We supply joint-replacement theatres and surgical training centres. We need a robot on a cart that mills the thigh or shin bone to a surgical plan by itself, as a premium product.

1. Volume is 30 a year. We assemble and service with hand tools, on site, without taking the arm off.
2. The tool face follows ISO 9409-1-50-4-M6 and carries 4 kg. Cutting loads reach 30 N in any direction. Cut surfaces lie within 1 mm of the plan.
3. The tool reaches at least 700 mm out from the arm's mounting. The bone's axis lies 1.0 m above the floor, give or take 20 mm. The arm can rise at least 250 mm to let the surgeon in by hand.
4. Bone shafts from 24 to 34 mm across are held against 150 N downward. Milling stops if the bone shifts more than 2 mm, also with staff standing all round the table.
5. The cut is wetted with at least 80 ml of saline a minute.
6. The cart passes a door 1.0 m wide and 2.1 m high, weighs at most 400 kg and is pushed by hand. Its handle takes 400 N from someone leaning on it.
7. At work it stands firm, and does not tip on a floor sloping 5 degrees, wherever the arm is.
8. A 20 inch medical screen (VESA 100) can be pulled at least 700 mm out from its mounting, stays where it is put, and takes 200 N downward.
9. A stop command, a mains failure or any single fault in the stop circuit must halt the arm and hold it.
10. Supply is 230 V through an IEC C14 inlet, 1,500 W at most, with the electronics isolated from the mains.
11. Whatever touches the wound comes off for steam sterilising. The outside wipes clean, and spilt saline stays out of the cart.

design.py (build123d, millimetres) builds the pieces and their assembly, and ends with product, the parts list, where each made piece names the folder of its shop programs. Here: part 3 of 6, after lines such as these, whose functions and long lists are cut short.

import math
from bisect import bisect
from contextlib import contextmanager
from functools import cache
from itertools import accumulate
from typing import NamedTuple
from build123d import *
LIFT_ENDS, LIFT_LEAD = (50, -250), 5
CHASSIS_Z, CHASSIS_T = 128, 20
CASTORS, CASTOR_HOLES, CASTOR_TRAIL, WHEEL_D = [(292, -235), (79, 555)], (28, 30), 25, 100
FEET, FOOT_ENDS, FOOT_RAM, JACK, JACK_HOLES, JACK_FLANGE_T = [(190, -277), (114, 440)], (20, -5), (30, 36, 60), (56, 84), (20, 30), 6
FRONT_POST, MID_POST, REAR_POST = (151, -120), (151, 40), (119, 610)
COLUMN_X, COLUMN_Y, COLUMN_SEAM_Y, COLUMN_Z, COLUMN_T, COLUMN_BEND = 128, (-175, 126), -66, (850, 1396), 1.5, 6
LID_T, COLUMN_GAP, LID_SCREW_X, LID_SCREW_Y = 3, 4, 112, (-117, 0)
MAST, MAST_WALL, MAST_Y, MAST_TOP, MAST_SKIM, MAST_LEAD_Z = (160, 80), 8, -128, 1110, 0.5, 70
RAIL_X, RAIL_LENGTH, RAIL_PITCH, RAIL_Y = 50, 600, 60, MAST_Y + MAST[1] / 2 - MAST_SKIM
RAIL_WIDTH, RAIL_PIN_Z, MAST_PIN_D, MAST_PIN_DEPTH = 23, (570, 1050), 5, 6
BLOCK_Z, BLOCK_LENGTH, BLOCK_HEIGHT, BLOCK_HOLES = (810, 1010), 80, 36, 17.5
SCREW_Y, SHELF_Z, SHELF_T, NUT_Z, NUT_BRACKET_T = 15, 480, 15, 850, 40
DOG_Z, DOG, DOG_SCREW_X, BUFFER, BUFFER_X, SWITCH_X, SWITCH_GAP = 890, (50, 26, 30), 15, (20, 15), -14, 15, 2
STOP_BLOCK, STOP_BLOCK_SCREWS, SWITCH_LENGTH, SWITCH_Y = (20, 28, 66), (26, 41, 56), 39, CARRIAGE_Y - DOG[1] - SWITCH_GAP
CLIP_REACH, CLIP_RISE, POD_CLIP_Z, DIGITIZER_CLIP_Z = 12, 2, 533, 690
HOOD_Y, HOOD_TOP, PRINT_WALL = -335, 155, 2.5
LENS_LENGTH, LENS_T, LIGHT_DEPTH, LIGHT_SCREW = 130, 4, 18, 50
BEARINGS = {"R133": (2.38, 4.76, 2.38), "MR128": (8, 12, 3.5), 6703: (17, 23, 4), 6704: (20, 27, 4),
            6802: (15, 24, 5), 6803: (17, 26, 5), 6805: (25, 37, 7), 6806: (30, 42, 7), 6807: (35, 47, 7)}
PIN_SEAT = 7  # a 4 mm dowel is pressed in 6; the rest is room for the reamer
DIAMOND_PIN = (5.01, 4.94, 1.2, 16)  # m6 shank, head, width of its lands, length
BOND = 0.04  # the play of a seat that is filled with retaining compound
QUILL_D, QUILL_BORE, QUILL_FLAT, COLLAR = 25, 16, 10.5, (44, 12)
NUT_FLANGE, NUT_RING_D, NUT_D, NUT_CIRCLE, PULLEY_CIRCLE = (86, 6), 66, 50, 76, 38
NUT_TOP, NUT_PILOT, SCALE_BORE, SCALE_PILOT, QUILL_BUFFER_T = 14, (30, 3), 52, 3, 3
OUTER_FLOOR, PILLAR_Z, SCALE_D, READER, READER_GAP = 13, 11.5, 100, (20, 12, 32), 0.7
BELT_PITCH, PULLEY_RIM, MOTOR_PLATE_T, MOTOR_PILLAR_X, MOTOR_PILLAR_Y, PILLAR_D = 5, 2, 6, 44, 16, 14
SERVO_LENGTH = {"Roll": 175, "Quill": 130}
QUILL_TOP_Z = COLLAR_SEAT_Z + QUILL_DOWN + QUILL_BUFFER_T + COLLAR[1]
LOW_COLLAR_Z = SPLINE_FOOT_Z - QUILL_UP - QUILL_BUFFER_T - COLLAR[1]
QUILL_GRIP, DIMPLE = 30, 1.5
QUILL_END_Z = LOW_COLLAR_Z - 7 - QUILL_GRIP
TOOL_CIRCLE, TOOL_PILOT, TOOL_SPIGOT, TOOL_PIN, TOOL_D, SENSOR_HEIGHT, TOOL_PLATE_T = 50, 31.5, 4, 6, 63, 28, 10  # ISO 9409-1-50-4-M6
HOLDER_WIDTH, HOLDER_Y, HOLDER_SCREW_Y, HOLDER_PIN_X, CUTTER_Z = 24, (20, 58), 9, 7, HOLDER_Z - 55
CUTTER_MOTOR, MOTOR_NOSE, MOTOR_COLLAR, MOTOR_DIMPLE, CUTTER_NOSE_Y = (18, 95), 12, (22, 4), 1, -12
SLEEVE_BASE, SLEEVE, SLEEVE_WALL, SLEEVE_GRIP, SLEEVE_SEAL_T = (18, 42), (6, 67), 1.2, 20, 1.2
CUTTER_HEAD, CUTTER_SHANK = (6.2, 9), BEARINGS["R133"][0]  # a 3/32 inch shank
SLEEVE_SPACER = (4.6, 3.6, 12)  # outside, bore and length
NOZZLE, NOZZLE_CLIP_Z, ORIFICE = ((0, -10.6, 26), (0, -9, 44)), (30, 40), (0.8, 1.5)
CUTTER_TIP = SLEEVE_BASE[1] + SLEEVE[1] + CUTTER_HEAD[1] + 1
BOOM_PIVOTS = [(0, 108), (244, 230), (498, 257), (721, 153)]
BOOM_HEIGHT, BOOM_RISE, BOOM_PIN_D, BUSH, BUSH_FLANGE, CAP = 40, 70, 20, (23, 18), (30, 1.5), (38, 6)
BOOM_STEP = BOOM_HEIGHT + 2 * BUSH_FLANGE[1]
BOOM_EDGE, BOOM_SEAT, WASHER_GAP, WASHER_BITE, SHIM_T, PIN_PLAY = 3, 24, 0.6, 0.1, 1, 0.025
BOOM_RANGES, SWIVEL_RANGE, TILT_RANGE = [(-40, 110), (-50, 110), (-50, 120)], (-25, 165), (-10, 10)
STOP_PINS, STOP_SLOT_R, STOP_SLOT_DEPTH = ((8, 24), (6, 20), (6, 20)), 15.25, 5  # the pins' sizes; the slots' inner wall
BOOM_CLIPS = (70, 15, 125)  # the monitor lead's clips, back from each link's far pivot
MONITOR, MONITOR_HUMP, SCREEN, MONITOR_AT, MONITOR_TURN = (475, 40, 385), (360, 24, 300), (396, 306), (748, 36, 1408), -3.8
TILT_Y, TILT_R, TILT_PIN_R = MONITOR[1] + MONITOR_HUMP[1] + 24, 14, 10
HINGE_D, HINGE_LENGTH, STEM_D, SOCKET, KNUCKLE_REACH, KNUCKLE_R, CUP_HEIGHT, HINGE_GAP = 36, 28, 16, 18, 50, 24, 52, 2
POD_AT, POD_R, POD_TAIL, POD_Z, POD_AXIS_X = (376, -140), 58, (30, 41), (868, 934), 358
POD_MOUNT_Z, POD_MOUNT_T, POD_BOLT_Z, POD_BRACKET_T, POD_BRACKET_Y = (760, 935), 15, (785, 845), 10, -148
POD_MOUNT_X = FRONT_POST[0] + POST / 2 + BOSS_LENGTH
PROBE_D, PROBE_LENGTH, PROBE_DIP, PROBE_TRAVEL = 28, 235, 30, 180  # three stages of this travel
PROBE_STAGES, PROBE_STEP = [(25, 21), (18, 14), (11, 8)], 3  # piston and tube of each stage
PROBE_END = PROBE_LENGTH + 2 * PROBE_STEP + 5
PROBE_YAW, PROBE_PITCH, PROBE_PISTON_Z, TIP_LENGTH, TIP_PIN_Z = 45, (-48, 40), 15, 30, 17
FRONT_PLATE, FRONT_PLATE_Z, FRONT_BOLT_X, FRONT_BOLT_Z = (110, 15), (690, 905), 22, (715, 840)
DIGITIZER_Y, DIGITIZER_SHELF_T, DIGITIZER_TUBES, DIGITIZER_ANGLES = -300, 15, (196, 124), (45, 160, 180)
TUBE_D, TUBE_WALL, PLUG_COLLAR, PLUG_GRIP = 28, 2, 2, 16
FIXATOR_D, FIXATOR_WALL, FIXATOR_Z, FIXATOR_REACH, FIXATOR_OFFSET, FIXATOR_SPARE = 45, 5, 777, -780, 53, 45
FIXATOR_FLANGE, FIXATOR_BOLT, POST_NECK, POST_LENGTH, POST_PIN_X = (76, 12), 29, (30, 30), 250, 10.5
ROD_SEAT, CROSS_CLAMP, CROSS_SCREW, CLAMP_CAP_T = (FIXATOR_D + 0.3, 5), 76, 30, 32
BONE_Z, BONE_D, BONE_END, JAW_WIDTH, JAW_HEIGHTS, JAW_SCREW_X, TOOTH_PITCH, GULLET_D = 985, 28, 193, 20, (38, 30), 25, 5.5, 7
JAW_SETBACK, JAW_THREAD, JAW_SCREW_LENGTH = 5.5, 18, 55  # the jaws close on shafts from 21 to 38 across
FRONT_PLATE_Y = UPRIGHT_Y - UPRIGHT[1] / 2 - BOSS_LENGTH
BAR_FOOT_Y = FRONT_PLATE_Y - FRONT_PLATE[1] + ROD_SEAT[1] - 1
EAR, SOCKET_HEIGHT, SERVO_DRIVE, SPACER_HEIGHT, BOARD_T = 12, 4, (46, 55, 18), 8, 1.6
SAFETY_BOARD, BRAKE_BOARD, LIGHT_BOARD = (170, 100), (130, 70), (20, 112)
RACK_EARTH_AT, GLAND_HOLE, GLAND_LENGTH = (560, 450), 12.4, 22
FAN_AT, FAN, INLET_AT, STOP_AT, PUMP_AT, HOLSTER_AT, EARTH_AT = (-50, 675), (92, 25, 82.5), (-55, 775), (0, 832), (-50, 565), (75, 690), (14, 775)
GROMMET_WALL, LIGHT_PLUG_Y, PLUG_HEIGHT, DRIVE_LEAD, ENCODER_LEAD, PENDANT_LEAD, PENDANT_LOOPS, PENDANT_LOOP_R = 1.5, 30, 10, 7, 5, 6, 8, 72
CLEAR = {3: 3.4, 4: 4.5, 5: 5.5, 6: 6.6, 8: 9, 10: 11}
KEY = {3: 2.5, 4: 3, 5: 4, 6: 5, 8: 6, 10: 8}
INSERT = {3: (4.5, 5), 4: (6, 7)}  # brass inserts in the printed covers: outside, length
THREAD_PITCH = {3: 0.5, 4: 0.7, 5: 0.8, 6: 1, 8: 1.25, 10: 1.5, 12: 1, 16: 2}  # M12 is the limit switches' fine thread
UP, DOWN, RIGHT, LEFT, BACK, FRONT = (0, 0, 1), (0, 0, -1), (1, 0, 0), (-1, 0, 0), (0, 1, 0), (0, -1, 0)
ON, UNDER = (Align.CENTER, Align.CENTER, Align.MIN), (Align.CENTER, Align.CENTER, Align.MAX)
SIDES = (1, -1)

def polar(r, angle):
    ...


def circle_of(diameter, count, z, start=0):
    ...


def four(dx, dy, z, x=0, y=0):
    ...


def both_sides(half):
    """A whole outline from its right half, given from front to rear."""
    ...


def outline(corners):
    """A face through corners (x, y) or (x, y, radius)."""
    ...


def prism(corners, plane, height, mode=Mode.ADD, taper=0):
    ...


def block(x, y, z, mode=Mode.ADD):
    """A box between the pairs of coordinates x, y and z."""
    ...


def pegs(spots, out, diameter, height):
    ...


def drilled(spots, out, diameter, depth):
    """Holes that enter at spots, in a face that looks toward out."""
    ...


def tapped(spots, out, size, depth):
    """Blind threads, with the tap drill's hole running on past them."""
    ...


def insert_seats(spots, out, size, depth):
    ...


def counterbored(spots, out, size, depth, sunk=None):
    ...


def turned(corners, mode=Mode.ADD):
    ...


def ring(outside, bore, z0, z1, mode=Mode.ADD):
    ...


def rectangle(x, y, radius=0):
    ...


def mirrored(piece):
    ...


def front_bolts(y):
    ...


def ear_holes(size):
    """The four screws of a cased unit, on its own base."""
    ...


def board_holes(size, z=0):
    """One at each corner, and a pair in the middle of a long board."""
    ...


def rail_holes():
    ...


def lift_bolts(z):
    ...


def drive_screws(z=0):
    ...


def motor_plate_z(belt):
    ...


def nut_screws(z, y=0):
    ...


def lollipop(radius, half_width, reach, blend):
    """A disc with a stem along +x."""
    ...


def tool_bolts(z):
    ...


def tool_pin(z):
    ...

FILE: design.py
def make_sleeve_base():
    """Slips over the cutter motor's nose, so that the sleeve comes off for sterilising."""
    (d, length), socket, seat = SLEEVE_BASE, MOTOR_NOSE - 0.02, SLEEVE[0] + BOND / 2
    floor = length - SLEEVE_GRIP
    with BuildPart() as part:
        turned([(socket, 0, 0.4), (d, 0, 0.5), (d, floor), (MOTOR_NOSE, floor + 6), (MOTOR_NOSE, length, 1), (seat, length), (seat, floor), (4.5, floor), (4.5, floor - 4), (socket, floor - 4)])
        drilled([(d / 2, 0, 7)], RIGHT, 3, 4)
    return part.part


def make_cutter_sleeve():
    """Two bearings and their spacer sit in each end, and a seal in front of them."""
    d, length, bore, seat, depth = SLEEVE[0], SLEEVE[1] + SLEEVE_GRIP, SLEEVE[0] - 2 * SLEEVE_WALL, BEARINGS["R133"][1] + BOND, 2 * BEARINGS["R133"][2] + SLEEVE_SPACER[2]
    with BuildPart() as part:
        turned([(seat, 0), (d, 0, 0.2), (d, length, 0.2), (seat, length), (seat, length - depth - SLEEVE_SEAL_T), (bore, length - depth - SLEEVE_SEAL_T), (bore, depth), (seat, depth)])
    return part.part


def make_bearing_spacer():
    """Parts the outer rings at each end of the sleeve, so that the cutter's shank does not whirl at its working speed."""
    d, bore, length = SLEEVE_SPACER
    with BuildPart() as part:
        turned([(bore, 0), (d, 0, 0.1), (d, length, 0.1), (bore, length)])
    return part.part


# ======================================================================== Monitor boom
def boom_length(k):
    return round(math.dist(BOOM_PIVOTS[k], BOOM_PIVOTS[k + 1]))


def boom_plan(length, radii, widths):
    with BuildSketch() as plan:
        add(outline([(0, -widths[0] / 2), (length, -widths[1] / 2), (length, widths[1] / 2), (0, widths[0] / 2)]))
        for x, r in zip((0, length), radii):
            with Locations((x, 0)):
                Circle(r)
        fillet([v for v in plan.vertices() if 1 < v.X < length - 1 and abs(v.Y) > 1], 30)
    return plan.face()


def stop_radius(k):
    return STOP_SLOT_R + (STOP_PINS[k][0] + 1) / 2


def stop_pin(k, carrier_angle):
    """From the pivot k to its stop pin, on a carrier that lies at carrier_angle."""
    return Vector(*polar(stop_radius(k), boom_angle(k) + 180 + sum(BOOM_RANGES[k]) / 2 - carrier_angle))


def stop_pin_depth(k):
    """How far the pin reaches under the face that the bush bears on."""
    return STOP_PINS[k][1] - BUSH_FLANGE[1] - STOP_SLOT_DEPTH + 0.5


def stop_slot(k):
    """An arc under the link's first eye, 1 wider than the stop pin that runs in it."""
    (low, high), r = BOOM_RANGES[k], stop_radius(k)
    sweep = high - low - math.degrees(1 / r)
    with BuildSketch() as slot:
        SlotArc(Edge.make_three_point_arc(*(polar(r, 180 + a * sweep / 2) for a in (-1, 0, 1))), STOP_PINS[k][0] + 1)
    return slot.face(), Plane.XY, STOP_SLOT_DEPTH, Mode.SUBTRACT


def pin_seat(k, top):
    """In the far eye of the link before the pivot k: the pin's seat, its screw from below, and the stop pin's hole."""
    drilled([top], UP, BOOM_PIN_D, BOOM_SEAT)
    counterbored([top - Vector(0, 0, BOOM_HEIGHT)], DOWN, 8, BOOM_HEIGHT - BOOM_SEAT)
    drilled([top + stop_pin(k, boom_angle(k - 1))], UP, STOP_PINS[k][0], stop_pin_depth(k))


def boom_clip(k):
    """Under the link k: the screw of the monitor lead's clip."""
    return Vector(boom_length(k) - BOOM_CLIPS[k], -CLIP_REACH / 2, BOOM_RISE * (k == 1))


def make_first_boom_link():
    length = boom_length(0)
    plan, slot = boom_plan(length, (27, 24), (32, 32)), stop_slot(0)
    with BuildPart() as part:
        prism(plan, Plane.XY, BOOM_HEIGHT)
        fillet(part.faces().sort_by(Axis.Z)[-1].edges(), BOOM_EDGE)
        drilled([(0, 0, BOOM_HEIGHT)], UP, BUSH[0], BOOM_HEIGHT)
        pin_seat(1, Vector(length, 0, BOOM_HEIGHT))
        tapped([boom_clip(0)], DOWN, 4, 8)
        prism(*slot)
    return part.part


def second_boom_side():
    length, top = boom_length(1), BOOM_RISE + BOOM_HEIGHT
    return [(-30, 0), (50, 0, 80), (length - 35, BOOM_RISE, 60), (length + 30, BOOM_RISE), (length + 30, top), (length - 50, top, 80), (35, BOOM_HEIGHT, 40), (-30, BOOM_HEIGHT)]


def make_second_boom_link():
    """Tapers and rises toward the lever's pivot."""
    length, top = boom_length(1), BOOM_RISE + BOOM_HEIGHT
    plan, slot = boom_plan(length, (26, 22), (48, 32)), stop_slot(1)
    with BuildPart() as part:
        prism(plan, Plane.XY, top)
        prism(second_boom_side(), Plane.XZ.offset(-30), 60, Mode.INTERSECT)
        drilled([(0, 0, BOOM_HEIGHT)], UP, BUSH[0], BOOM_HEIGHT)
        pin_seat(2, Vector(length, 0, top))
        tapped([boom_clip(1)], DOWN, 4, 8)
        prism(*slot)
    return part.part


def make_third_boom_link():
    length = boom_length(2)
    plan, slot = boom_plan(length, (25, 20), (36, 34)), stop_slot(2)
    with BuildPart() as part:
        prism(plan, Plane.XY, BOOM_HEIGHT)
        fillet(part.faces().sort_by(Axis.Z)[-1].edges(), BOOM_EDGE)
        drilled([(x, 0, BOOM_HEIGHT) for x in (0, length)], UP, BUSH[0], BOOM_HEIGHT)
        tapped([boom_clip(2)], DOWN, 4, 8)
        prism(*slot)
    return part.part


def make_boom_pin():
    """Screwed down in its seat below z = 0. Its top carries the cap, and leaves the wave washer its room."""
    top = BOOM_STEP + WASHER_GAP
    with BuildPart() as part:
        turned([(0, -BOOM_SEAT), (BOOM_PIN_D - 0.02, -BOOM_SEAT, 0.8), (BOOM_PIN_D - 0.02, -0.5), (BOOM_PIN_D - 0.05, 0), (BOOM_PIN_D - 0.05, top, 0.8), (0, top)])
        tapped([(0, 0, top)], UP, 6, 16)
        tapped([(0, 0, -BOOM_SEAT)], DOWN, 8, 15)
    return part.part


def make_boom_cap():
    with BuildPart() as part:
        turned([(CLEAR[6], 0), (CAP[0], 0, 0.3), (CAP[0], CAP[1], 2), (CLEAR[6], CAP[1])])
    return part.part


# ======================================================================== Digitizer and bone monitors
def knuckle(radius, bore):
    """An eye about z, with a socket for a tube or shaft along +x."""
    plan, middle = lollipop(radius, HINGE_LENGTH / 2, KNUCKLE_REACH, 12), HINGE_LENGTH / 2
    with BuildPart() as part:
        prism(plan, Plane.XY, HINGE_LENGTH)
        drilled([(0, 0, HINGE_LENGTH)], UP, bore, HINGE_LENGTH)
        drilled([(KNUCKLE_REACH, 0, middle)], RIGHT, STEM_D, SOCKET)
        drilled([(KNUCKLE_REACH - SOCKET / 2, 0, HINGE_LENGTH)], UP, 6, middle - 6)
        drilled([(0, radius, middle)], BACK, 6, radius - bore / 2 + 1)
    return part.part


def make_hinge_knuckle():
    return knuckle(KNUCKLE_R, HINGE_D)


def make_arm_hub():
    with BuildPart() as part:
        add(knuckle(KNUCKLE_R - 4, STEM_D))
        drilled([(0, 4 - KNUCKLE_R, HINGE_LENGTH / 2)], FRONT, 6, KNUCKLE_R - 4 - STEM_D / 2 + 1)  # the set screw goes on the open side
    return part.part


def cup_screws(z):
    return [(s * 17, 0, z) for s in SIDES]


def make_hinge_cup():
    floor, d = CUP_HEIGHT - HINGE_LENGTH, 2 * KNUCKLE_R
    with BuildPart() as part:
        turned([(STEM_D, 0, 0.5), (d, 0, 1), (d, CUP_HEIGHT, 1), (HINGE_D, CUP_HEIGHT, 0.5), (HINGE_D, floor), (10.5, floor), (10.5, SOCKET), (STEM_D, SOCKET)])
        tapped(cup_screws(0), DOWN, 4, 12)
        drilled([(0, KNUCKLE_R, floor + HINGE_LENGTH / 2)], BACK, 6, 7)
        drilled([(0, KNUCKLE_R, SOCKET / 2)], BACK, 6, 17)
    return part.part


def make_digitizer_tube(length):
    """length is the link's, over its two plugs."""
    with BuildPart() as part:
        ring(TUBE_D, TUBE_D - 2 * TUBE_WALL, 0, length - 2 * (SOCKET + PLUG_COLLAR))
    return part.part


def make_tube_plug():
    """Bonded into a digitizer tube above its collar; its stem fits a knuckle's socket."""
    seat, top = TUBE_D - 2 * TUBE_WALL - 0.25, PLUG_COLLAR + PLUG_GRIP
    with BuildPart() as part:
        turned([(9, -SOCKET), (STEM_D - 0.02, -SOCKET, 0.5), (STEM_D - 0.02, 0), (TUBE_D, 0), (TUBE_D, PLUG_COLLAR), (seat, PLUG_COLLAR), (seat, top, 0.5), (19, top), (19, 6), (9, 6)])
    return part.part


def make_stylus():
    with BuildPart() as part:
        turned([(0, -SOCKET), (STEM_D - 0.04, -SOCKET, 0.5), (STEM_D - 0.04, 6), (9, 24), (9, 34), (2, 50), (0, 50)])
    return part.part


def make_probe_tip():
    """Couples the bone monitor's rod to a 4 mm pin in the bone, which a set screw holds in the cross hole."""
    with BuildPart() as part:
        turned([(6, 0), (14, 0, 0.5), (14, TIP_PIN_Z + 5), (5, TIP_LENGTH), (0, TIP_LENGTH), (0, 9), (6, 9)])
        drilled([(7, 0, 4)], RIGHT, 3, 5)
        drilled([(0, 7, TIP_PIN_Z)], BACK, 4.5, 14)
        drilled([(7, 0, TIP_PIN_Z)], RIGHT, 4, 14)
    return part.part


def pod_bracket_screws(z):
    return [(POD_MOUNT_X + POD_MOUNT_T / 2, s * 11, z) for s in SIDES]


def pod_shell_screws(z):
    return [(POD_AXIS_X + dx, 0, z) for dx in (-31, 34)]


def make_pod_mount():
    """Lies flat; its own x and y are the cart's y and z."""
    (low, top), y = POD_MOUNT_Z, POD_BRACKET_Y
    with BuildPart() as part:
        prism([(-140, low, 12), (-100, low, 12), (-100, top - 40, 15), (y + 20, top), (y - 20, top), (y - 20, top - 50, 20)], Plane.XY, POD_MOUNT_T)
        drilled([(FRONT_POST[1], z, POD_MOUNT_T) for z in POD_BOLT_Z], UP, CLEAR[5], POD_MOUNT_T)
        tapped([(y + b, top, POD_MOUNT_T / 2) for _, b, _ in pod_bracket_screws(0)], BACK, 5, 14)
    return part.part


def make_pod_bracket():
    with BuildPart() as part:
        prism([(POD_MOUNT_X, -20, 3), (404, -17, 14), (404, 17, 14), (POD_MOUNT_X, 20, 3)], Plane.XY, POD_BRACKET_T)
        drilled(pod_bracket_screws(POD_BRACKET_T), UP, CLEAR[5], POD_BRACKET_T)
        drilled([(POD_AXIS_X + x, y, z) for x, y, z in cup_screws(POD_BRACKET_T)] + pod_shell_screws(POD_BRACKET_T), UP, CLEAR[4], POD_BRACKET_T)
    return part.part


@cache
def make_right_pod():
    """An egg-shaped hood over the bone monitor's first hinge; its origin is on the cart's middle, under the bracket."""
    height, x, y = POD_Z[1] - POD_Z[0], POD_AT[0], POD_AT[1] - POD_BRACKET_Y

    def egg(wall):
        with BuildPart() as solid:
            with BuildSketch(Plane.XY.offset(-height - bool(wall))):
                with BuildLine():
                    CenterArc((x, y), POD_R - wall, 180, 180)
                    EllipticalCenterArc((x, y), POD_R - wall, sum(POD_TAIL) - wall, start_angle=0, arc_size=180)
                make_face()
            extrude(amount=height + bool(wall) - wall)
            fillet(solid.faces().sort_by(Axis.Z)[-1].edges(), 12 - wall)
        return solid.part
    outside, room = egg(0), egg(PRINT_WALL)
    with BuildPart() as part:
        add(outside)
        add(room, mode=Mode.SUBTRACT)
        pegs(pod_shell_screws(-1), DOWN, 10, 13)
        drilled([(POD_AXIS_X, 0, 0)], UP, 2 * KNUCKLE_R + 1, PRINT_WALL + 0.5)
        insert_seats(pod_shell_screws(0), UP, 4, 10)
    return part.part


def make_left_pod():
    return mirrored(make_right_pod())


# ======================================================================== Front plate and bone fixator
def shelf_screws(z):
    return [(s * 25, FRONT_PLATE_Y - FRONT_PLATE[1] / 2, z) for s in SIDES]


def fixator_bolts(y):
    return [(a * FIXATOR_BOLT, y, FIXATOR_Z + b * FIXATOR_BOLT) for a in SIDES for b in SIDES]


def make_front_plate():
    """Stands in the cart's x and z, with its rear face at y = 0."""
    (width, t), (low, top) = FRONT_PLATE, FRONT_PLATE_Z
    with BuildPart() as part:
        prism([(-width / 2, low, 12), (width / 2, low, 12), (width / 2, top), (-width / 2, top)], Plane.XZ, t)
        drilled(front_bolts(-t), FRONT, CLEAR[6], t)
        drilled([(0, -t, FIXATOR_Z)], FRONT, *ROD_SEAT)
        drilled(fixator_bolts(-t), FRONT, 8, t)
        tapped([(x, -t / 2, top) for x, *_ in shelf_screws(0)], UP, 6, 18)
    return part.part


def make_digitizer_shelf():
    with BuildPart() as part:
        prism(both_sides([(28, DIGITIZER_Y - 28, 24), (FRONT_PLATE[0] / 2, FRONT_PLATE_Y, 3)]), Plane.XY, DIGITIZER_SHELF_T)
        drilled(shelf_screws(DIGITIZER_SHELF_T), UP, CLEAR[6], DIGITIZER_SHELF_T)
        drilled([(x, DIGITIZER_Y, z) for x, _, z in cup_screws(DIGITIZER_SHELF_T)], UP, CLEAR[4], DIGITIZER_SHELF_T)
        drilled([(0, DIGITIZER_Y, DIGITIZER_SHELF_T)], UP, 10.5, DIGITIZER_SHELF_T)
    return part.part


def make_fixator_flange():
    """Welded on the bar. With its four screws out, the whole fixator comes off to the front for sterilising."""
    size, t = FIXATOR_FLANGE
    with BuildPart() as part:
        prism(centred((size, size), 9), Plane.XY, t)
        drilled([(0, 0, t)], UP, ROD_SEAT[0], t)
        drilled(four(FIXATOR_BOLT, FIXATOR_BOLT, t), UP, CLEAR[8], t)
    return part.part

def make_fixator_bar():
    """Its end stands out of the flange as a pilot."""
    with BuildPart() as part:
        ring(FIXATOR_D, FIXATOR_D - 2 * FIXATOR_WALL, 0, BAR_FOOT_Y - FIXATOR_REACH + FIXATOR_SPARE)
    return part.part


def jaw_pins(z):
    return [(s * POST_PIN_X, 0, z) for s in SIDES]


def make_fixator_post():
    """Hangs from z = 0, where two dowels key the jaw to it."""
    neck, length = POST_NECK
    with BuildPart() as part:
        turned([(0, 0), (neck, 0, 0.5), (neck, -10), (FIXATOR_D, -length), (FIXATOR_D, -POST_LENGTH, 1), (0, -POST_LENGTH)])
        tapped([(0, 0, 0)], UP, 8, 16)
        drilled(jaw_pins(0), UP, 4, PIN_SEAT)
    return part.part


def cross_screws(x):
    return [(x, a * CROSS_SCREW, b * CROSS_SCREW) for a in SIDES for b in SIDES]


def clamp_half(x):
    """A block between the two x, with half a seat for the post."""
    half = CROSS_CLAMP / 2
    block(x, (-half, half), (-half, half))
    drilled([(0, 0, half)], UP, FIXATOR_D, CROSS_CLAMP)


def make_cross_clamp():
    """Lies between bar and post, 1 short of each axis; its origin is on the post's axis, level with the bar."""
    with BuildPart() as part:
        clamp_half((1 - FIXATOR_OFFSET, -1))
        drilled([(-FIXATOR_OFFSET, -CROSS_CLAMP / 2, 0)], FRONT, FIXATOR_D, CROSS_CLAMP)
        tapped(cross_screws(-1), RIGHT, 8, 18)
        tapped(cross_screws(1 - FIXATOR_OFFSET), LEFT, 8, 18)
    return part.part


def make_clamp_cap():
    with BuildPart() as part:
        clamp_half((1, 1 + CLAMP_CAP_T))
        drilled(cross_screws(1 + CLAMP_CAP_T), RIGHT, CLEAR[8], CLAMP_CAP_T)
    return part.part


def jaw(height):
    """Half of the bone clamp, below the bone's axis: a right-angled vee with three teeth on each flank, which bite a shaft of any section."""
    root, rise = BONE_D / math.sqrt(2), math.sqrt(GULLET_D ** 2 - TOOTH_PITCH ** 2) / 2
    gullets = [Vector(*polar(BONE_D / 2 - rise, -45)) + Vector(*polar(k * TOOTH_PITCH, 45)) for k in (-1.5, -0.5, 0.5, 1.5)]
    prism(both_sides([(0, -root), (root - JAW_SETBACK, -JAW_SETBACK), (33, -JAW_SETBACK), (33, -height, 6)]), Plane.XZ.offset(-JAW_WIDTH / 2), JAW_WIDTH)
    drilled([(s * g.X, -JAW_WIDTH / 2, g.Y) for s in SIDES for g in gullets] + [(0, -JAW_WIDTH / 2, 3 - root)], FRONT, GULLET_D, JAW_WIDTH)


def jaw_screws(z):
    return [(s * JAW_SCREW_X, 0, z) for s in SIDES]


def make_lower_jaw():
    height = JAW_HEIGHTS[0]
    with BuildPart() as part:
        jaw(height)
        counterbored([(0, 0, 0)], UP, 8, height, height - 8)
        drilled(jaw_pins(-height), DOWN, 4, 5)
        drilled(jaw_screws(-JAW_SETBACK), UP, 6, JAW_THREAD)
        drilled(jaw_screws(-height), DOWN, CLEAR[6], height - JAW_SETBACK - JAW_THREAD)
    return part.part


def make_upper_jaw():
    with BuildPart() as part:
        jaw(JAW_HEIGHTS[1])
        drilled(jaw_screws(-JAW_SETBACK), UP, CLEAR[6], JAW_HEIGHTS[1])
    return part.part


# ======================================================================== Circuit boards
def bare_board(size, holes):
    with BuildPart() as part:
        prism(rectangle((-size[0] / 2, size[0] / 2), (-size[1] / 2, size[1] / 2)), Plane.XY, BOARD_T)
        drilled(holes, UP, 3.2, BOARD_T)
    return part.part


def make_safety_board():
    return bare_board(SAFETY_BOARD, board_holes(SAFETY_BOARD, BOARD_T))


def make_brake_board():
    return bare_board(BRAKE_BOARD, board_holes(BRAKE_BOARD, BOARD_T))


def make_light_board():
    return bare_board(LIGHT_BOARD, [(0, s * LIGHT_SCREW, BOARD_T) for s in SIDES])


# ======================================================================== Bought parts, to their outside sizes
def revolved(corners):
    with BuildPart() as part:
        turned(corners)
    return part.part


def hexagon(across_flats):
    return [polar(across_flats / math.sqrt(3), 60 * k) for k in range(6)]


def make_cap_screw(size, length):
    head = {3: 5.5, 4: 7, 5: 8.5, 6: 10, 8: 13, 10: 16}[size]
    with BuildPart() as part:
        turned([(0, -length), (size, -length, size / 10), (size, 0), (head, 0), (head, size, size / 10), (0, size)])
        prism(hexagon(KEY[size]), Plane.XY.offset(0.45 * size), size, Mode.SUBTRACT)
    return part.part


def make_button_screw(size, length):
    head, height = {3: 5.7, 4: 7.6, 5: 9.5, 6: 10.5, 8: 14, 10: 17.5}[size], 0.55 * size
    with BuildPart() as part:
        turned([(0, -length), (size, -length, size / 10), (size, 0), (head, 0), (head, 0.15 * height), (0.88 * head, 0.45 * height), (0.68 * head, 0.78 * height), (0.45 * head, height), (0, height)])
        prism(hexagon(0.62 * size), Plane.XY.offset(0.4 * height), size, Mode.SUBTRACT)
    return part.part


def make_set_screw(size, length):
    with BuildPart() as part:
        turned([(0, -length), (size, -length, size / 8), (size, 0), (0, 0)])
        prism(hexagon(size / 2), Plane.XY.offset(-0.4 * length), size, Mode.SUBTRACT)
    return part.part


def make_insert(size):
    # Its knurl, which keys it in the glue, is left off
    outside, length = INSERT[size]
    return revolved([(size, -length), (outside - 0.04, -length, 0.3), (outside - 0.04, 0), (size, 0)])


def make_dowel(d, length):
    # An m6 pin is about 0.01 over its size, and so tight in a reamed hole; it is drawn at its nominal size
    return revolved([(0, 0), (d, 0, d / 10), (d, length, d / 10), (0, length)])


def make_diamond_pin():
    """Its head bears on two lands that face along its own y, and is relieved along x."""
    shank, head, land, length = DIAMOND_PIN
    with BuildPart() as part:
        turned([(0, 0), (shank, 0, 0.5), (shank, length / 2), (head, length / 2), (head, length, 0.5), (0, length)])
        for s in SIDES:
            prism([(s * land / 2, -head / 2), (s * shank, -head / 2), (s * shank, head / 2), (s * land / 2, head / 2), (s * (land + head * math.tan(math.radians(30))) / 2, 0)],
                  Plane.XY.offset(length / 2), length / 2, Mode.SUBTRACT)
    return part.part


def make_bearing_ring(number, inner):
    bore, outside, width = BEARINGS[number]
    split = bore + 0.32 * (outside - bore)
    a, b = (bore, split) if inner else (split + 0.1, outside)
    edges = [(0.3,), ()] if inner else [(), (0.3,)]
    return revolved([(a, 0, *edges[0]), (b, 0, *edges[1]), (b, width, *edges[1]), (a, width, *edges[0])])


def make_castor_plate():
    with BuildPart() as part:
        prism(rectangle((-37, 37), (-40, 40), 8), Plane.XY.offset(-4), 4)
        turned([(0, -4), (40, -4), (40, -10), (20, -10), (20, -14.1), (30, -14.1), (30, -17), (0, -17)])
        drilled(four(*CASTOR_HOLES, 0), UP, CLEAR[8], 4)
    return part.part


def make_castor_fork():
    axle = WHEEL_D / 2 - CHASSIS_Z
    with BuildPart() as part:
        prism([(-24, -13), (24, -13), (CASTOR_TRAIL + 16, axle - 12, 12), (CASTOR_TRAIL - 14, axle - 12, 12)], Plane.YZ.offset(-20), 40)
        block((-16.2, 16.2), (-60, 60), (-22, -100), Mode.SUBTRACT)
        pegs([(0, 0, -13)], UP, 40, 2.9)
        turned([(0, -10), (20.1, -10), (20.1, -14), (30.1, -14), (30.1, -17.1), (0, -17.1)], Mode.SUBTRACT)
        pegs([(-22, CASTOR_TRAIL, axle)], RIGHT, 12, 44)
    return part.part


def make_castor_wheel():
    return revolved([(12.1, -16), (40, -16), (44, -12), (76, -12), (80, -15), (WHEEL_D, -15, 4), (WHEEL_D, 15, 4), (80, 15), (76, 12), (44, 12), (40, 16), (12.1, 16)])


def make_floor_jack():
    """Hangs under the chassis, with z = 0 on the floor and its motor toward -x."""
    (d, length), (ram, piston, z) = JACK, FOOT_RAM
    foot, low, high = CHASSIS_Z - length, z + FOOT_ENDS[1], z + 10 + FOOT_ENDS[0]
    with BuildPart() as part:
        turned([(ram + 0.06, foot), (d, foot, 2), (d, CHASSIS_Z), (0, CHASSIS_Z), (0, high), (piston + 0.06, high), (piston + 0.06, low), (ram + 0.06, low)])
        prism(centred([2 * v + 16 for v in JACK_HOLES], 8), Plane.XY.offset(CHASSIS_Z - JACK_FLANGE_T), JACK_FLANGE_T)
        pegs([(-20, 0, CHASSIS_Z - 26)], LEFT, 36, 75)
        drilled(four(*JACK_HOLES, CHASSIS_Z), UP, CLEAR[6], JACK_FLANGE_T)
    return part.part


def make_floor_foot():
    ram, piston, z = FOOT_RAM
    return revolved([(0, 0), (60, 0, 1), (60, 10), (ram, 16), (ram, z), (piston, z), (piston, z + 10), (0, z + 10)])


def rail_section(play=0):
    x = RAIL_WIDTH / 2 + play
    return both_sides([(x, 0), (x, 9), (x - 2.5, 11), (x - 2.5, 15), (x, 17), (x, 22 + play)])


def make_lift_rail():
    with BuildPart() as part:
        prism(rail_section(), Plane.XY.offset(MAST_TOP - RAIL_LENGTH), RAIL_LENGTH)
        counterbored([(0, 22, z) for z in rail_holes()], BACK, 6, 22, 8)
    return part.part


def rail_block_holes():
    return [(a * BLOCK_HOLES, BLOCK_HEIGHT, b * BLOCK_HOLES) for a in SIDES for b in SIDES]


def make_rail_block():
    with BuildPart() as part:
        block((-24, 24), (5.5, BLOCK_HEIGHT), (-BLOCK_LENGTH / 2, BLOCK_LENGTH / 2))
        prism(rail_section(0.05), Plane.XY.offset(-BLOCK_LENGTH / 2), BLOCK_LENGTH, Mode.SUBTRACT)
        drilled(rail_block_holes(), BACK, 6, 10)
    return part.part


def make_lift_screw():
    """z = 0 is the top of the shelf."""
    top = NUT_Z + NUT_BRACKET_T + LIFT_ENDS[0] + 15 - SHELF_Z - SHELF_T
    with BuildPart() as part:
        turned([(0, -50), (14, -50, 0.5), (14, -14.5), (20, -14.5, 0.5), (20, 36), (25, 36), (25, top, 1.5), (0, top)])
        block((5.5, 8), (-8, 8), (-50, -15), Mode.SUBTRACT)
    return part.part


def make_lift_nut():
    with BuildPart() as part:
        turned([(25.1, -37), (36, -37), (36, -12), (62, -12), (62, 0), (39.96, 0), (39.96, NUT_BRACKET_T, 0.5), (25.1, NUT_BRACKET_T)])
        drilled(circle_of(51, 4, 0, 45), UP, CLEAR[6], 12)
    return part.part


def make_screw_bearing_housing():
    with BuildPart() as part:
        prism(rectangle((-34, 34), (-34, 34), 8), Plane.XY, 15)
        pegs([(0, 0, -8)], UP, 45.96, 42)
        turned([(0, -8), (30.1, -8), (30.1, 1.95), (38.1, 1.95), (38.1, 28.05), (30.1, 28.05), (30.1, 34), (0, 34)], Mode.SUBTRACT)
        drilled(lift_bolts(15), UP, CLEAR[6], 15)
    return part.part


def make_screw_bearing_core():
    return revolved([(20, -8.5), (30, -8.5), (30, 2), (38, 2), (38, 28), (30, 28), (30, 36), (20, 36)])


def make_lift_motor():
    """Hangs from z = 0."""
    with BuildPart() as part:
        prism(rectangle((-34, 34), (-34, 34), 6), Plane.XY.offset(-85), 85)
        prism(rectangle((-30, 30), (-30, 30), 8), Plane.XY.offset(-240), 155)
        block((-10, 10), (30, 44), (-225, -200))
        turned([(0, 0), (26.1, 0), (26.1, -29.95), (34.1, -29.95), (34.1, -42.05), (0, -42.05)], Mode.SUBTRACT)
        drilled(lift_bolts(0), UP, 6, 14)
    return part.part


def make_lift_motor_output():
    with BuildPart() as part:
        turned([(0, -42), (34, -42), (34, -30), (26, -30), (26, 0), (14, 0), (14, -36), (0, -36)])
        block((5.5, 7.5), (-5, 5), (-36, 0))
    return part.part


def make_lock_nut():
    with BuildPart() as part:
        ring(32, 20, -6, 0)
        for s in SIDES:
            block((s * 14, s * 17), (-2, 2), (-6, 0), Mode.SUBTRACT)
            block((-2, 2), (s * 14, s * 17), (-6, 0), Mode.SUBTRACT)
    return part.part


def make_buffer():
    return revolved([(0, -10), (6, -10), (6, 0), (BUFFER[0], 0), (*BUFFER, 1), (0, BUFFER[1])])


def make_limit_switch():
    """Its sensing face is at z = 0."""
    return revolved([(0, -SWITCH_LENGTH), (12, -SWITCH_LENGTH), (12, 0, 0.5), (0, 0)])


def make_thin_nut():
    with BuildPart() as part:
        prism(hexagon(17), Plane.XY, 4)
        drilled([(0, 0, 4)], UP, 12, 4)
    return part.part


def make_quill_shaft():
    with BuildPart() as part:
        turned([(QUILL_BORE, QUILL_END_Z), (QUILL_D, QUILL_END_Z, 0.5), (QUILL_D, QUILL_TOP_Z, 0.5), (QUILL_BORE, QUILL_TOP_Z)])
        block((-QUILL_D, -QUILL_FLAT), (-10, 10), (QUILL_END_Z, QUILL_END_Z + QUILL_GRIP + 1), Mode.SUBTRACT)
        for s in SIDES:
            block((-1.5, 1.5), (s * 11, s * 14), (QUILL_END_Z, QUILL_TOP_Z), Mode.SUBTRACT)
        drilled([(QUILL_D / 2, 0, z) for z in (QUILL_TOP_Z - COLLAR[1] / 2, LOW_COLLAR_Z + COLLAR[1] / 2)], RIGHT, 5.1, DIMPLE)  # for the collars' set screws
    return part.part


def make_nut_ring(depth):
    """The outer ring of a rotary nut; z = 0 is under its flange."""
    with BuildPart() as part:
        turned([(NUT_D + 0.1, -depth), (NUT_RING_D - 0.04, -depth, 0.5), (NUT_RING_D - 0.04, 0), (NUT_FLANGE[0], 0), (NUT_FLANGE[0], NUT_FLANGE[1]), (NUT_D + 0.1, NUT_FLANGE[1]),
                (NUT_D + 0.1, 0.05), (NUT_D + 8.1, 0.05), (NUT_D + 8.1, -12.05), (NUT_D + 0.1, -12.05)])
        drilled(nut_screws(NUT_FLANGE[1]), UP, CLEAR[4], NUT_FLANGE[1])
    return part.part


def pulley_screws(z):
    return circle_of(PULLEY_CIRCLE, 4, z, 45)


def make_rotary_nut(depth, spline):
    with BuildPart() as part:
        turned([(QUILL_D + 0.06, -depth), (NUT_D, -depth), (NUT_D, -12), (NUT_D + 8, -12), (NUT_D + 8, 0), (NUT_D, 0), (NUT_D, NUT_TOP),
                (NUT_PILOT[0] - 0.02, NUT_TOP), (NUT_PILOT[0] - 0.02, NUT_TOP + NUT_PILOT[1], 0.5), (QUILL_D + 0.06, NUT_TOP + NUT_PILOT[1])])
        for s in SIDES * spline:
            block((-1.46, 1.46), (s * 11.1, s * 14), (-depth, NUT_TOP))
        drilled(pulley_screws(NUT_TOP), UP, 4, 10)
    return part.part


def tip_radius(teeth):
    return teeth * BELT_PITCH / 2 / math.pi - 0.57


def parallel_key(d, z, play=0, mode=Mode.ADD):
    """DIN 6885, on a motor's shaft."""
    width, proud = {8: (2, 0.8), 10: (3, 1.2)}[d]
    block((-d / 2 - proud - 4 * play, 1 - d / 2), (-width / 2 - play, width / 2 + play), z, mode)


def make_pulley(belt, on_nut):
    # The 5M tooth gaps are plain round grooves
    teeth, height = belt.teeth[not on_nut], belt.width + 2 * PULLEY_RIM
    r, bore = tip_radius(teeth), QUILL_D + 2 if on_nut else belt.shaft_d
    with BuildPart() as part:
        turned([(bore, 0), (2 * r + 5, 0), (2 * r + 5, 1.5), (2 * r, 1.5), (2 * r, height - 1.5), (2 * r + 5, height - 1.5), (2 * r + 5, height), (bore, height)])
        drilled(circle_of(2 * r - 1.2, teeth, height - 1.5), UP, 3, height - 3)
        if on_nut:
            turned([(bore, height), (SCALE_BORE - BOND / 2, height), (SCALE_BORE - BOND / 2, height + SCALE_PILOT, 0.5), (bore, height + SCALE_PILOT)])
            drilled([(0, 0, 0)], DOWN, NUT_PILOT[0], NUT_PILOT[1] + 0.5)
            counterbored(pulley_screws(height + SCALE_PILOT), UP, 4, height + SCALE_PILOT, height + SCALE_PILOT - 8)
        else:
            drilled([(r, 0, height / 2)], RIGHT, 4, r - 2)
            parallel_key(bore, (0, height), 0.02, Mode.SUBTRACT)
    return part.part


def make_belt(belt):
    """Round the nut's pulley at the origin and the motor's behind it."""
    # Only its back is drawn, without teeth
    def band(extra):
        big, small = (tip_radius(t) + extra for t in belt.teeth)
        a = math.degrees(math.asin((big - small) / belt.centres))
        p, q = polar(big, a), Vector(0, belt.centres) + Vector(*polar(small, a))
        return Face(Wire([Edge.make_three_point_arc((-p[0], p[1]), (0, -big), p), Edge.make_line(p, q),
                          Edge.make_three_point_arc(q, (0, belt.centres + small), (-q.X, q.Y)), Edge.make_line((-q.X, q.Y), (-p[0], p[1]))]))
    with BuildPart() as part:
        prism(band(1.7), Plane.XY, belt.width)
        prism(band(0), Plane.XY, belt.width, Mode.SUBTRACT)
    return part.part


def make_servo_motor(belt):
    """Stands on its flange at z = 0, shaft down."""
    length = SERVO_LENGTH[belt.name]
    with BuildPart() as part:
        prism(rectangle((-21, 21), (-21, 21), 4), Plane.XY, length - 22)
        pegs([(0, 0, length - 22)], UP, 38, 22)
        pegs([(0, 0, 0)], DOWN, 26, 2.5)
        block((21, 30), (-8, 8), (length - 50, length - 28))
        d = belt.shaft_d
        turned([(0, -3), (d + 0.1, -3), (d + 0.1, 4.95), (d + 10.1, 4.95), (d + 10.1, 25.05), (0, 25.05)], Mode.SUBTRACT)
        drilled(four(16, 16, 0), DOWN, 4, 10)
    return part.part


def make_servo_shaft(belt):
    d, end = belt.shaft_d, belt.z - motor_plate_z(belt) - MOTOR_PLATE_T
    with BuildPart() as part:
        turned([(0, end), (d, end, 0.5), (d, 5), (d + 10, 5), (d + 10, 25), (0, 25)])
        parallel_key(d, (end + 1, end + 13))
    return part.part


def make_ring_scale():
    return revolved([(SCALE_BORE, 0), (SCALE_D, 0), (SCALE_D, 4), (SCALE_BORE, 4)])


def make_scale_reader():
    with BuildPart() as part:
        Box(*READER, align=ON)
        drilled([(s * 6, 0, 0) for s in SIDES], DOWN, 3, 8)
    return part.part


def make_force_sensor():
    """Hangs from z = 0. Its underside is the robot's ISO 9409-1-50-4-M6 tool face: four M6, a 31.5 H7 recess and a 6 H7 pin hole."""
    with BuildPart() as part:
        turned([(0, -SENSOR_HEIGHT), (TOOL_D, -SENSOR_HEIGHT, 0.5), (TOOL_D, -19), (TOOL_D - 2, -19), (TOOL_D - 2, -18), (TOOL_D, -18), (TOOL_D, 0, 0.5),
                (TOOL_PILOT - 0.04, 0), (TOOL_PILOT - 0.04, TOOL_SPIGOT, 0.5), (0, TOOL_SPIGOT)])
        pegs([(TOOL_D / 2 - 2, 0, -9)], RIGHT, 9, 10)
        drilled([(0, 0, -SENSOR_HEIGHT)], DOWN, TOOL_PILOT, TOOL_SPIGOT + 2)
        for z, out in ((0, UP), (-SENSOR_HEIGHT, DOWN)):
            drilled(tool_bolts(z), out, 6, 13)
            drilled(tool_pin(z), out, TOOL_PIN, 6)
    return part.part


def motor_dimple():
    """On the cutter motor, under the holder's set screw."""
    return Vector(CUTTER_MOTOR[0] / 2, 0, CUTTER_NOSE_Y - sum(HOLDER_Y) / 2)


def make_cutter_motor():
    """z = 0 is the shoulder behind its nose, and the cutter points along +z."""
    (d, length), (collar, width), stop, nose = CUTTER_MOTOR, MOTOR_COLLAR, CUTTER_NOSE_Y - HOLDER_Y[0], MOTOR_NOSE - 0.04
    with BuildPart() as part:
        turned([(0, -length), (8, -length), (d - 0.02, 10 - length), (d - 0.02, stop), (collar, stop), (collar, stop + width, 1), (d, stop + width), (d, 0), (nose, 0), (nose, 14, 0.5),
                (8.1, 14), (8.1, -9.95), (12.1, -9.95), (12.1, -40.05), (0, -40.05)])
        drilled([motor_dimple()], RIGHT, 5.05, MOTOR_DIMPLE)
    return part.part


def make_cutter_spindle():
    return revolved([(0, -40), (12, -40), (12, -10), (8, -10), (8, 15), (CUTTER_SHANK, 15), (CUTTER_SHANK, -4), (0, -4)])


def make_cutter():
    # The five flutes are straight
    d, length = CUTTER_HEAD
    with BuildPart() as part:
        turned([(0, -4), (CUTTER_SHANK, -4, 0.4), (CUTTER_SHANK, CUTTER_TIP - length - 0.6), (d, CUTTER_TIP - length), (d, CUTTER_TIP, 0.5), (0, CUTTER_TIP)])
        drilled(circle_of(d + 0.2, 5, CUTTER_TIP), UP, 2.6, length + 0.6)
    return part.part


def make_irrigation_nozzle():
    """Clips on the sleeve's base. At 100 ml/min its jet leaves at 3.3 m/s, runs along the sleeve and meets the flutes."""
    inlet, jet = map(Vector, NOZZLE)
    way = jet - inlet
    with BuildPart() as part:
        ring(MOTOR_NOSE + 3, MOTOR_NOSE, *NOZZLE_CLIP_Z)
        block((-1, 1), (-MOTOR_NOSE / 2 - 1, -9), NOZZLE_CLIP_Z)
        pegs([inlet], way, 3, way.length)
        drilled([inlet], -way, 2, way.length - ORIFICE[1])
        drilled([jet], way, ORIFICE[0], 2 * ORIFICE[1])
    return part.part


def make_boom_bush():
    return revolved([(BOOM_PIN_D, 0), (BUSH_FLANGE[0], 0), (BUSH_FLANGE[0], BUSH_FLANGE[1]), (BUSH[0] + 0.04, BUSH_FLANGE[1]), (BUSH[0] + 0.04, BUSH[1], 0.5), (BOOM_PIN_D, BUSH[1])])


def make_clamp_lever(size, reach):
    with BuildPart() as part:
        turned([(0, -20), (size, -20), (size, 0), (size + 8, 0), (size + 9, 16, 1.5), (0, 16)])
        prism([(0, -5), (reach, -7, 5), (reach, 7, 5), (0, 5)], Plane.XY.offset(7), 7)
    return part.part


def monitor_place():
    return Pos(MONITOR_AT) * Rot(0, 0, MONITOR_TURN)


def boom_z(k):
    """The face that the link k's lower bush bears on."""
    return COLUMN_Z[1] + LID_T + k * (BOOM_HEIGHT + BUSH_FLANGE[1]) + BOOM_RISE * (k > 1)


def boom_pivot(k):
    """The pivots as the links' whole-millimetre lengths place them."""
    return Vector(*BOOM_PIVOTS[0]) + sum((Vector(*polar(boom_length(n), boom_angle(n))) for n in range(k)), Vector())


def boom_angle(k):
    (x0, y0), (x1, y1) = BOOM_PIVOTS[k:k + 2]
    return math.degrees(math.atan2(y1 - y0, x1 - x0))


def tilt_stem_top():
    return (monitor_place().inverse() * Pos(boom_pivot(3) + Vector(0, 0, boom_z(2)))).position


def make_tilt_stem():
    """In the monitor's coordinates: it hangs from the boom's last pivot."""
    top = tilt_stem_top()
    with BuildPart() as part:
        pegs([(top.X, top.Y, -13)], UP, 26, top.Z + 5)
        pegs([top], DOWN, 32, 8)
        pegs([top], UP, BOOM_PIN_D - 0.05, BOOM_STEP + WASHER_GAP)
        prism([(top.X, top.Y - 12), (-10, top.Y - 12), (-10, TILT_Y), (10, TILT_Y), (10, top.Y + 12, 20), (top.X, top.Y + 12)], Plane.XY.offset(-10), 20)
        pegs([(-12, TILT_Y, 0)], RIGHT, 2 * TILT_R, 24)
        drilled([(12, TILT_Y - TILT_PIN_R, 0)], RIGHT, 4, 24)
        drilled([(12, TILT_Y, 0)], RIGHT, 12.03, 24)
        drilled([top + Vector(0, 0, BOOM_STEP + WASHER_GAP)], UP, 6, 18)
    return part.part


def vesa_screws(y):
    return [(a * 50, y, b * 50) for a in SIDES for b in SIDES]


def make_tilt_plate():
    back = MONITOR[1] + MONITOR_HUMP[1]
    with BuildPart() as part:
        prism(rectangle((-58, 58), (-58, 58), 8), Plane.XZ.offset(-back - 4), 4)
        for x in (-17.05, 12.05):
            prism([(back + 3, -20), (TILT_Y + 11, -10, 8), (TILT_Y + 11, 10, 8), (back + 3, 20)], Plane.YZ.offset(x), 5)
        pegs([(-17, TILT_Y, 0)], RIGHT, 12, 34)
        drilled([(18, TILT_Y - TILT_PIN_R, 0)], RIGHT, 4 + 4 * TILT_PIN_R * math.sin(math.radians(TILT_RANGE[1] / 2)), 36)  # the stop pin's room
        drilled(vesa_screws(back + 4), BACK, CLEAR[4], 4)
    return part.part


def centred(size, radius):
    return rectangle((-size[0] / 2, size[0] / 2), (-size[-1] / 2, size[-1] / 2), radius)


def make_monitor():
    """Its face is at y = 0; the back has the VESA 100 pattern."""
    back = MONITOR[1] + MONITOR_HUMP[1]
    with BuildPart() as part:
        prism(centred(MONITOR, 10), Plane.XZ.offset(-MONITOR[1]), MONITOR[1])
        fillet(part.edges().filter_by(Axis.Y, reverse=True), 3)
        prism(centred(MONITOR_HUMP, 8), Plane.XZ.offset(-back), MONITOR_HUMP[1])
        prism(centred(SCREEN, 0), Plane.XZ.offset(-4), 4, Mode.SUBTRACT)
        drilled(vesa_screws(back), BACK, 4, 10)
    return part.part


def make_monitor_screen():
    with BuildPart() as part:
        prism(centred(SCREEN, 0), Plane.XZ.offset(-4), 3)
    return part.part


def make_hinge_case():
    d = STEM_D + 0.06
    return revolved([(d, 0), (HINGE_D - 0.04, 0, 0.5), (HINGE_D - 0.04, HINGE_LENGTH, 0.5), (d, HINGE_LENGTH), (d, 22.03), (26.06, 22.03), (26.06, 5.97), (d, 5.97)])


def make_hinge_shaft():
    top, d = HINGE_LENGTH + HINGE_GAP + SOCKET, STEM_D - 0.04
    return revolved([(8, 1), (d, 1), (d, 6), (26, 6), (26, 22), (d, 22), (d, top, 0.5), (8, top)])


def make_probe_body():
    """z = 0 is its shoulder on the hub."""
    end, step, (piston, tube) = PROBE_LENGTH, PROBE_PISTON_Z + 15 + PROBE_TRAVEL, PROBE_STAGES[0]
    return revolved([(0, -SOCKET), (STEM_D - 0.04, -SOCKET, 0.5), (STEM_D - 0.04, 0), (PROBE_D, 0), (PROBE_D, end - 3), (PROBE_D + 12, end - 3), (PROBE_D + 12, end), (tube + 0.06, end),
                     (tube + 0.06, step), (piston + 0.06, step), (piston + 0.06, PROBE_PISTON_Z), (0, PROBE_PISTON_Z)])


def make_probe_sleeve(k):
    (piston, tube), (room, neck) = PROBE_STAGES[k], (d + 0.06 for d in PROBE_STAGES[k + 1])
    z, end = PROBE_PISTON_Z + k * PROBE_STEP, PROBE_LENGTH + (k + 1) * PROBE_STEP
    step = z + PROBE_STEP + 15 + PROBE_TRAVEL
    return revolved([(0, z), (piston, z), (piston, z + 15), (tube, z + 15), (tube, end, 0.5), (neck, end), (neck, step), (room, step), (room, z + PROBE_STEP), (0, z + PROBE_STEP)])


def make_probe_rod():
    z, (piston, rod) = PROBE_PISTON_Z + 2 * PROBE_STEP, PROBE_STAGES[2]
    return revolved([(0, z), (piston, z), (piston, z + 15), (rod, z + 15), (rod, PROBE_END), (5.95, PROBE_END), (5.95, PROBE_END + 8, 0.4), (0, PROBE_END + 8)])


def make_bar_plug():
    bore = FIXATOR_D - 2 * FIXATOR_WALL
    return revolved([(0, -10), (bore + 0.04, -10, 1), (bore + 0.04, 0), (FIXATOR_D - 0.4, 0), (FIXATOR_D - 0.4, 4, 2), (0, 4)])


def make_knob_screw(size, length):
    """Its thread runs down from z = 0."""
    with BuildPart() as part:
        turned([(0, -length), (size, -length, 0.6), (size, 0), (2 * size, 0), (2 * size, 10), (4 * size, 12), (4 * size, 22, 2), (0, 22)])
        drilled(circle_of(4.6 * size, 5, 22), UP, 1.5 * size, 12)
    return part.part


def make_test_bone():
    """The lower end of a foam femur, along -y from the clamp."""
    with BuildPart() as part:
        revolve(outline([(0, 45), (BONE_D / 2, 45), (BONE_D / 2, -90, 120), (25, -160, 20), (0, -185)]), Axis.Y)
        with Locations(*((s * 17, 21 - BONE_END, -2) for s in SIDES)):
            Sphere(21)
    return part.part


def make_cased_unit(size):
    """A boxed unit on a base with ears, cooling ribs on its top and a row of keyed sockets along its upper edge."""
    length, width, height = size
    with BuildPart() as part:
        prism(centred((length + 2 * EAR, width), 3), Plane.XY, 2)
        prism(centred((length, width), 4), Plane.XY, height)
        for k in range(-2, 2):
            block((10 - length / 2, length / 2 - 10), (k * width / 7 - 3, k * width / 7 + 3), (height - 4, height), Mode.SUBTRACT)
        block((4 - length / 2, length / 2 - 4), (width / 2 - 20, width / 2 - 4), (height, height + SOCKET_HEIGHT))
        drilled([(x, y, 2) for x, y, _ in ear_holes(size)], UP, CLEAR[4], 2)
    return part.part


def make_servo_drive():
    width, length, height = SERVO_DRIVE
    with BuildPart() as part:
        prism(centred((width, length + 16), 2), Plane.XY, 2)
        prism(centred((width, length), 2), Plane.XY, height - 5)
        for s in SIDES:
            block((s * 12, s * 20), (-20, 20), (height - 5, height))
        drilled(drive_screws(2), UP, CLEAR[3], 2)
    return part.part


def make_board_spacer():
    with BuildPart() as part:
        prism(hexagon(5.5), Plane.XY, SPACER_HEIGHT)
        pegs([(0, 0, 0)], DOWN, 3, 4)
        drilled([(0, 0, SPACER_HEIGHT)], UP, 3, 6)
    return part.part


def make_fan():
    size, depth, pitch = FAN
    with BuildPart() as part:
        prism(centred((size, size), 6), Plane.XY, depth)
        ring(size - 4, 34, 0, depth - 3, Mode.SUBTRACT)
        for x, y, _ in circle_of(60, 6, 0):
            drilled([(x, y, depth)], UP, 26, 3)
        drilled(four(pitch / 2, pitch / 2, 0), DOWN, 4, 12)
    return part.part


def make_mains_inlet():
    with BuildPart() as part:
        prism(centred((82, 36), 4), Plane.XY, 3)
        prism(centred((55, 29), 2), Plane.XY.offset(-34), 34)
        prism([(-24, -9), (-1, -9), (-1, 4), (-6, 9), (-19, 9), (-24, 4)], Plane.XY.offset(-13), 16, Mode.SUBTRACT)  # IEC 60320 C14
        block((7, 23), (-10, 10), (3, 7))
        drilled([(s * 35, 0, 3) for s in SIDES], UP, CLEAR[4], 3)
    return part.part


def make_stop_button():
    return revolved([(0, -36), (22, -36), (22, 0), (30, 0), (30, 8), (20, 8), (20, 16), (40, 16), (40, 24, 4), (0, 26)])


def make_selector():
    with BuildPart() as part:
        turned([(0, -36), (22, -36), (22, 0), (30, 0), (30, 10, 1), (0, 10)])
        prism(centred((8, 28), 3), Plane.XY.offset(10), 14)
    return part.part


def make_stop_button_nut():
    return revolved([(22, 0), (30, 0), (30, 5), (22, 5)])


def make_irrigation_pump():
    with BuildPart() as part:
        prism(centred((88, 66), 6), Plane.XY, 3)
        pegs([(0, 0, 0)], UP, 62, 48)
        for s in SIDES:
            pegs([(s * 16, -22, 34)], FRONT, 7, 22)
        drilled([(s * 38, 0, 3) for s in SIDES], UP, CLEAR[4], 3)
    return part.part


def make_pendant():
    """Stands in its holster at z = 0, with its keys toward +y."""
    with BuildPart() as part:
        prism([(-26, 0, 6), (26, 0, 6), (32, 160, 14), (-32, 160, 14)], Plane.XZ.offset(-15), 30)
        fillet(part.edges().filter_by(Axis.Y, reverse=True), 3)
        pegs([(0, 15, 135)], BACK, 30, 14)
        pegs([(s * 13, 15, z) for s in SIDES for z in (65, 85, 105)], BACK, 12, 1.5)
    return part.part


def make_earth_lug():
    """A ring terminal; its barrel points along +x."""
    with BuildPart() as part:
        prism(lollipop(4, 2, 8, 1), Plane.XY, 0.8)
        pegs([(7, 0, 2)], RIGHT, 4.4, 8)
        drilled([(0, 0, 0.8)], UP, 4.3, 0.8)
    return part.part


def make_washer(outside, bore, thickness):
    return revolved([(bore, 0), (outside, 0), (outside, thickness), (bore, thickness)])


def make_gland(bore):
    """Its thread runs down from z = 0. Without a bore it is a socket with its plug."""
    with BuildPart() as part:
        prism(hexagon(15), Plane.XY, 3.5)
        turned([(0, -8), (12, -8), (12, 5.5), (16.7, 5.5), (16.7, 17), (12, GLAND_LENGTH), (0, GLAND_LENGTH)])
        if bore:
            drilled([(0, 0, GLAND_LENGTH)], UP, bore, GLAND_LENGTH + 8)
    return part.part


def make_cable_clip(d):
    """Its screw is at the origin, and the lead runs along y."""
    with BuildPart() as part:
        block((-5, CLIP_REACH + 1), (-5, 5), (0, 1))
        pegs([(CLIP_REACH, -5, d / 2 + CLIP_RISE)], BACK, d + 3, 10)
        drilled([(CLIP_REACH, 5, d / 2 + CLIP_RISE)], BACK, d, 10)
        drilled([(0, 0, 1)], UP, CLEAR[4], 1)
    return part.part


def make_grommet(bore, groove):
    neck, rim = bore + 2 * GROMMET_WALL, bore + 4 * GROMMET_WALL
    return revolved([(bore, -1.5), (rim, -1.5, 0.5), (rim, 0), (neck, 0), (neck, groove), (rim, groove), (rim, groove + 1.5, 0.5), (bore, groove + 1.5)])


# ======================================================================== Parts list
PIECES = {}
STEEL, ALUMINIUM, SHEET_ALUMINIUM, CAST_ALUMINIUM, STAINLESS = "mild steel S235", "aluminium 6061-T6", "aluminium 5052-H32", "aluminium A356", "stainless steel 303"
WHITE, GREY, LIGHT_GREY, DARK = "#f4f4f2 paint", "#8b9291 paint", "#b9bbbb paint", "#3d4142 paint"
ANODISED, BLACK_ANODISED, BRIGHT, BLACK = "anodised aluminium", "black anodised aluminium", "stainless steel", "black plastic"


def made(name, material, finish, maker, *sizes):
    PIECES[name] = (maker, sizes, {"folder": name.lower().replace(" ", "_"), "material": material, "finish": finish})


def bought(name, sold_as, finish, grams, maker, *sizes, **words):
    PIECES[name] = (maker, sizes, {"bought": sold_as, "finish": finish, "grams": grams, **words})


def standard(name, sold_as, maker, *sizes, **words):
    PIECES.setdefault(name, (maker, sizes, {"bought": sold_as, **words}))
    return name


def threads(size, spots, out, depth, male=False):
    return [{"male": male, "d": size, "pitch": THREAD_PITCH[size], "from": list(p), "to": list(Vector(p) - Vector(out) * depth)} for p in spots]


def stud(size, z0, z1, pitch=None):
    return [{"male": True, "d": size, "pitch": pitch or THREAD_PITCH[size], "from": [0, 0, z0], "to": [0, 0, z1]}]


def nut_thread(size, z0, z1, pitch=None):
    return [{**stud(size, z0, z1, pitch)[0], "male": False}]
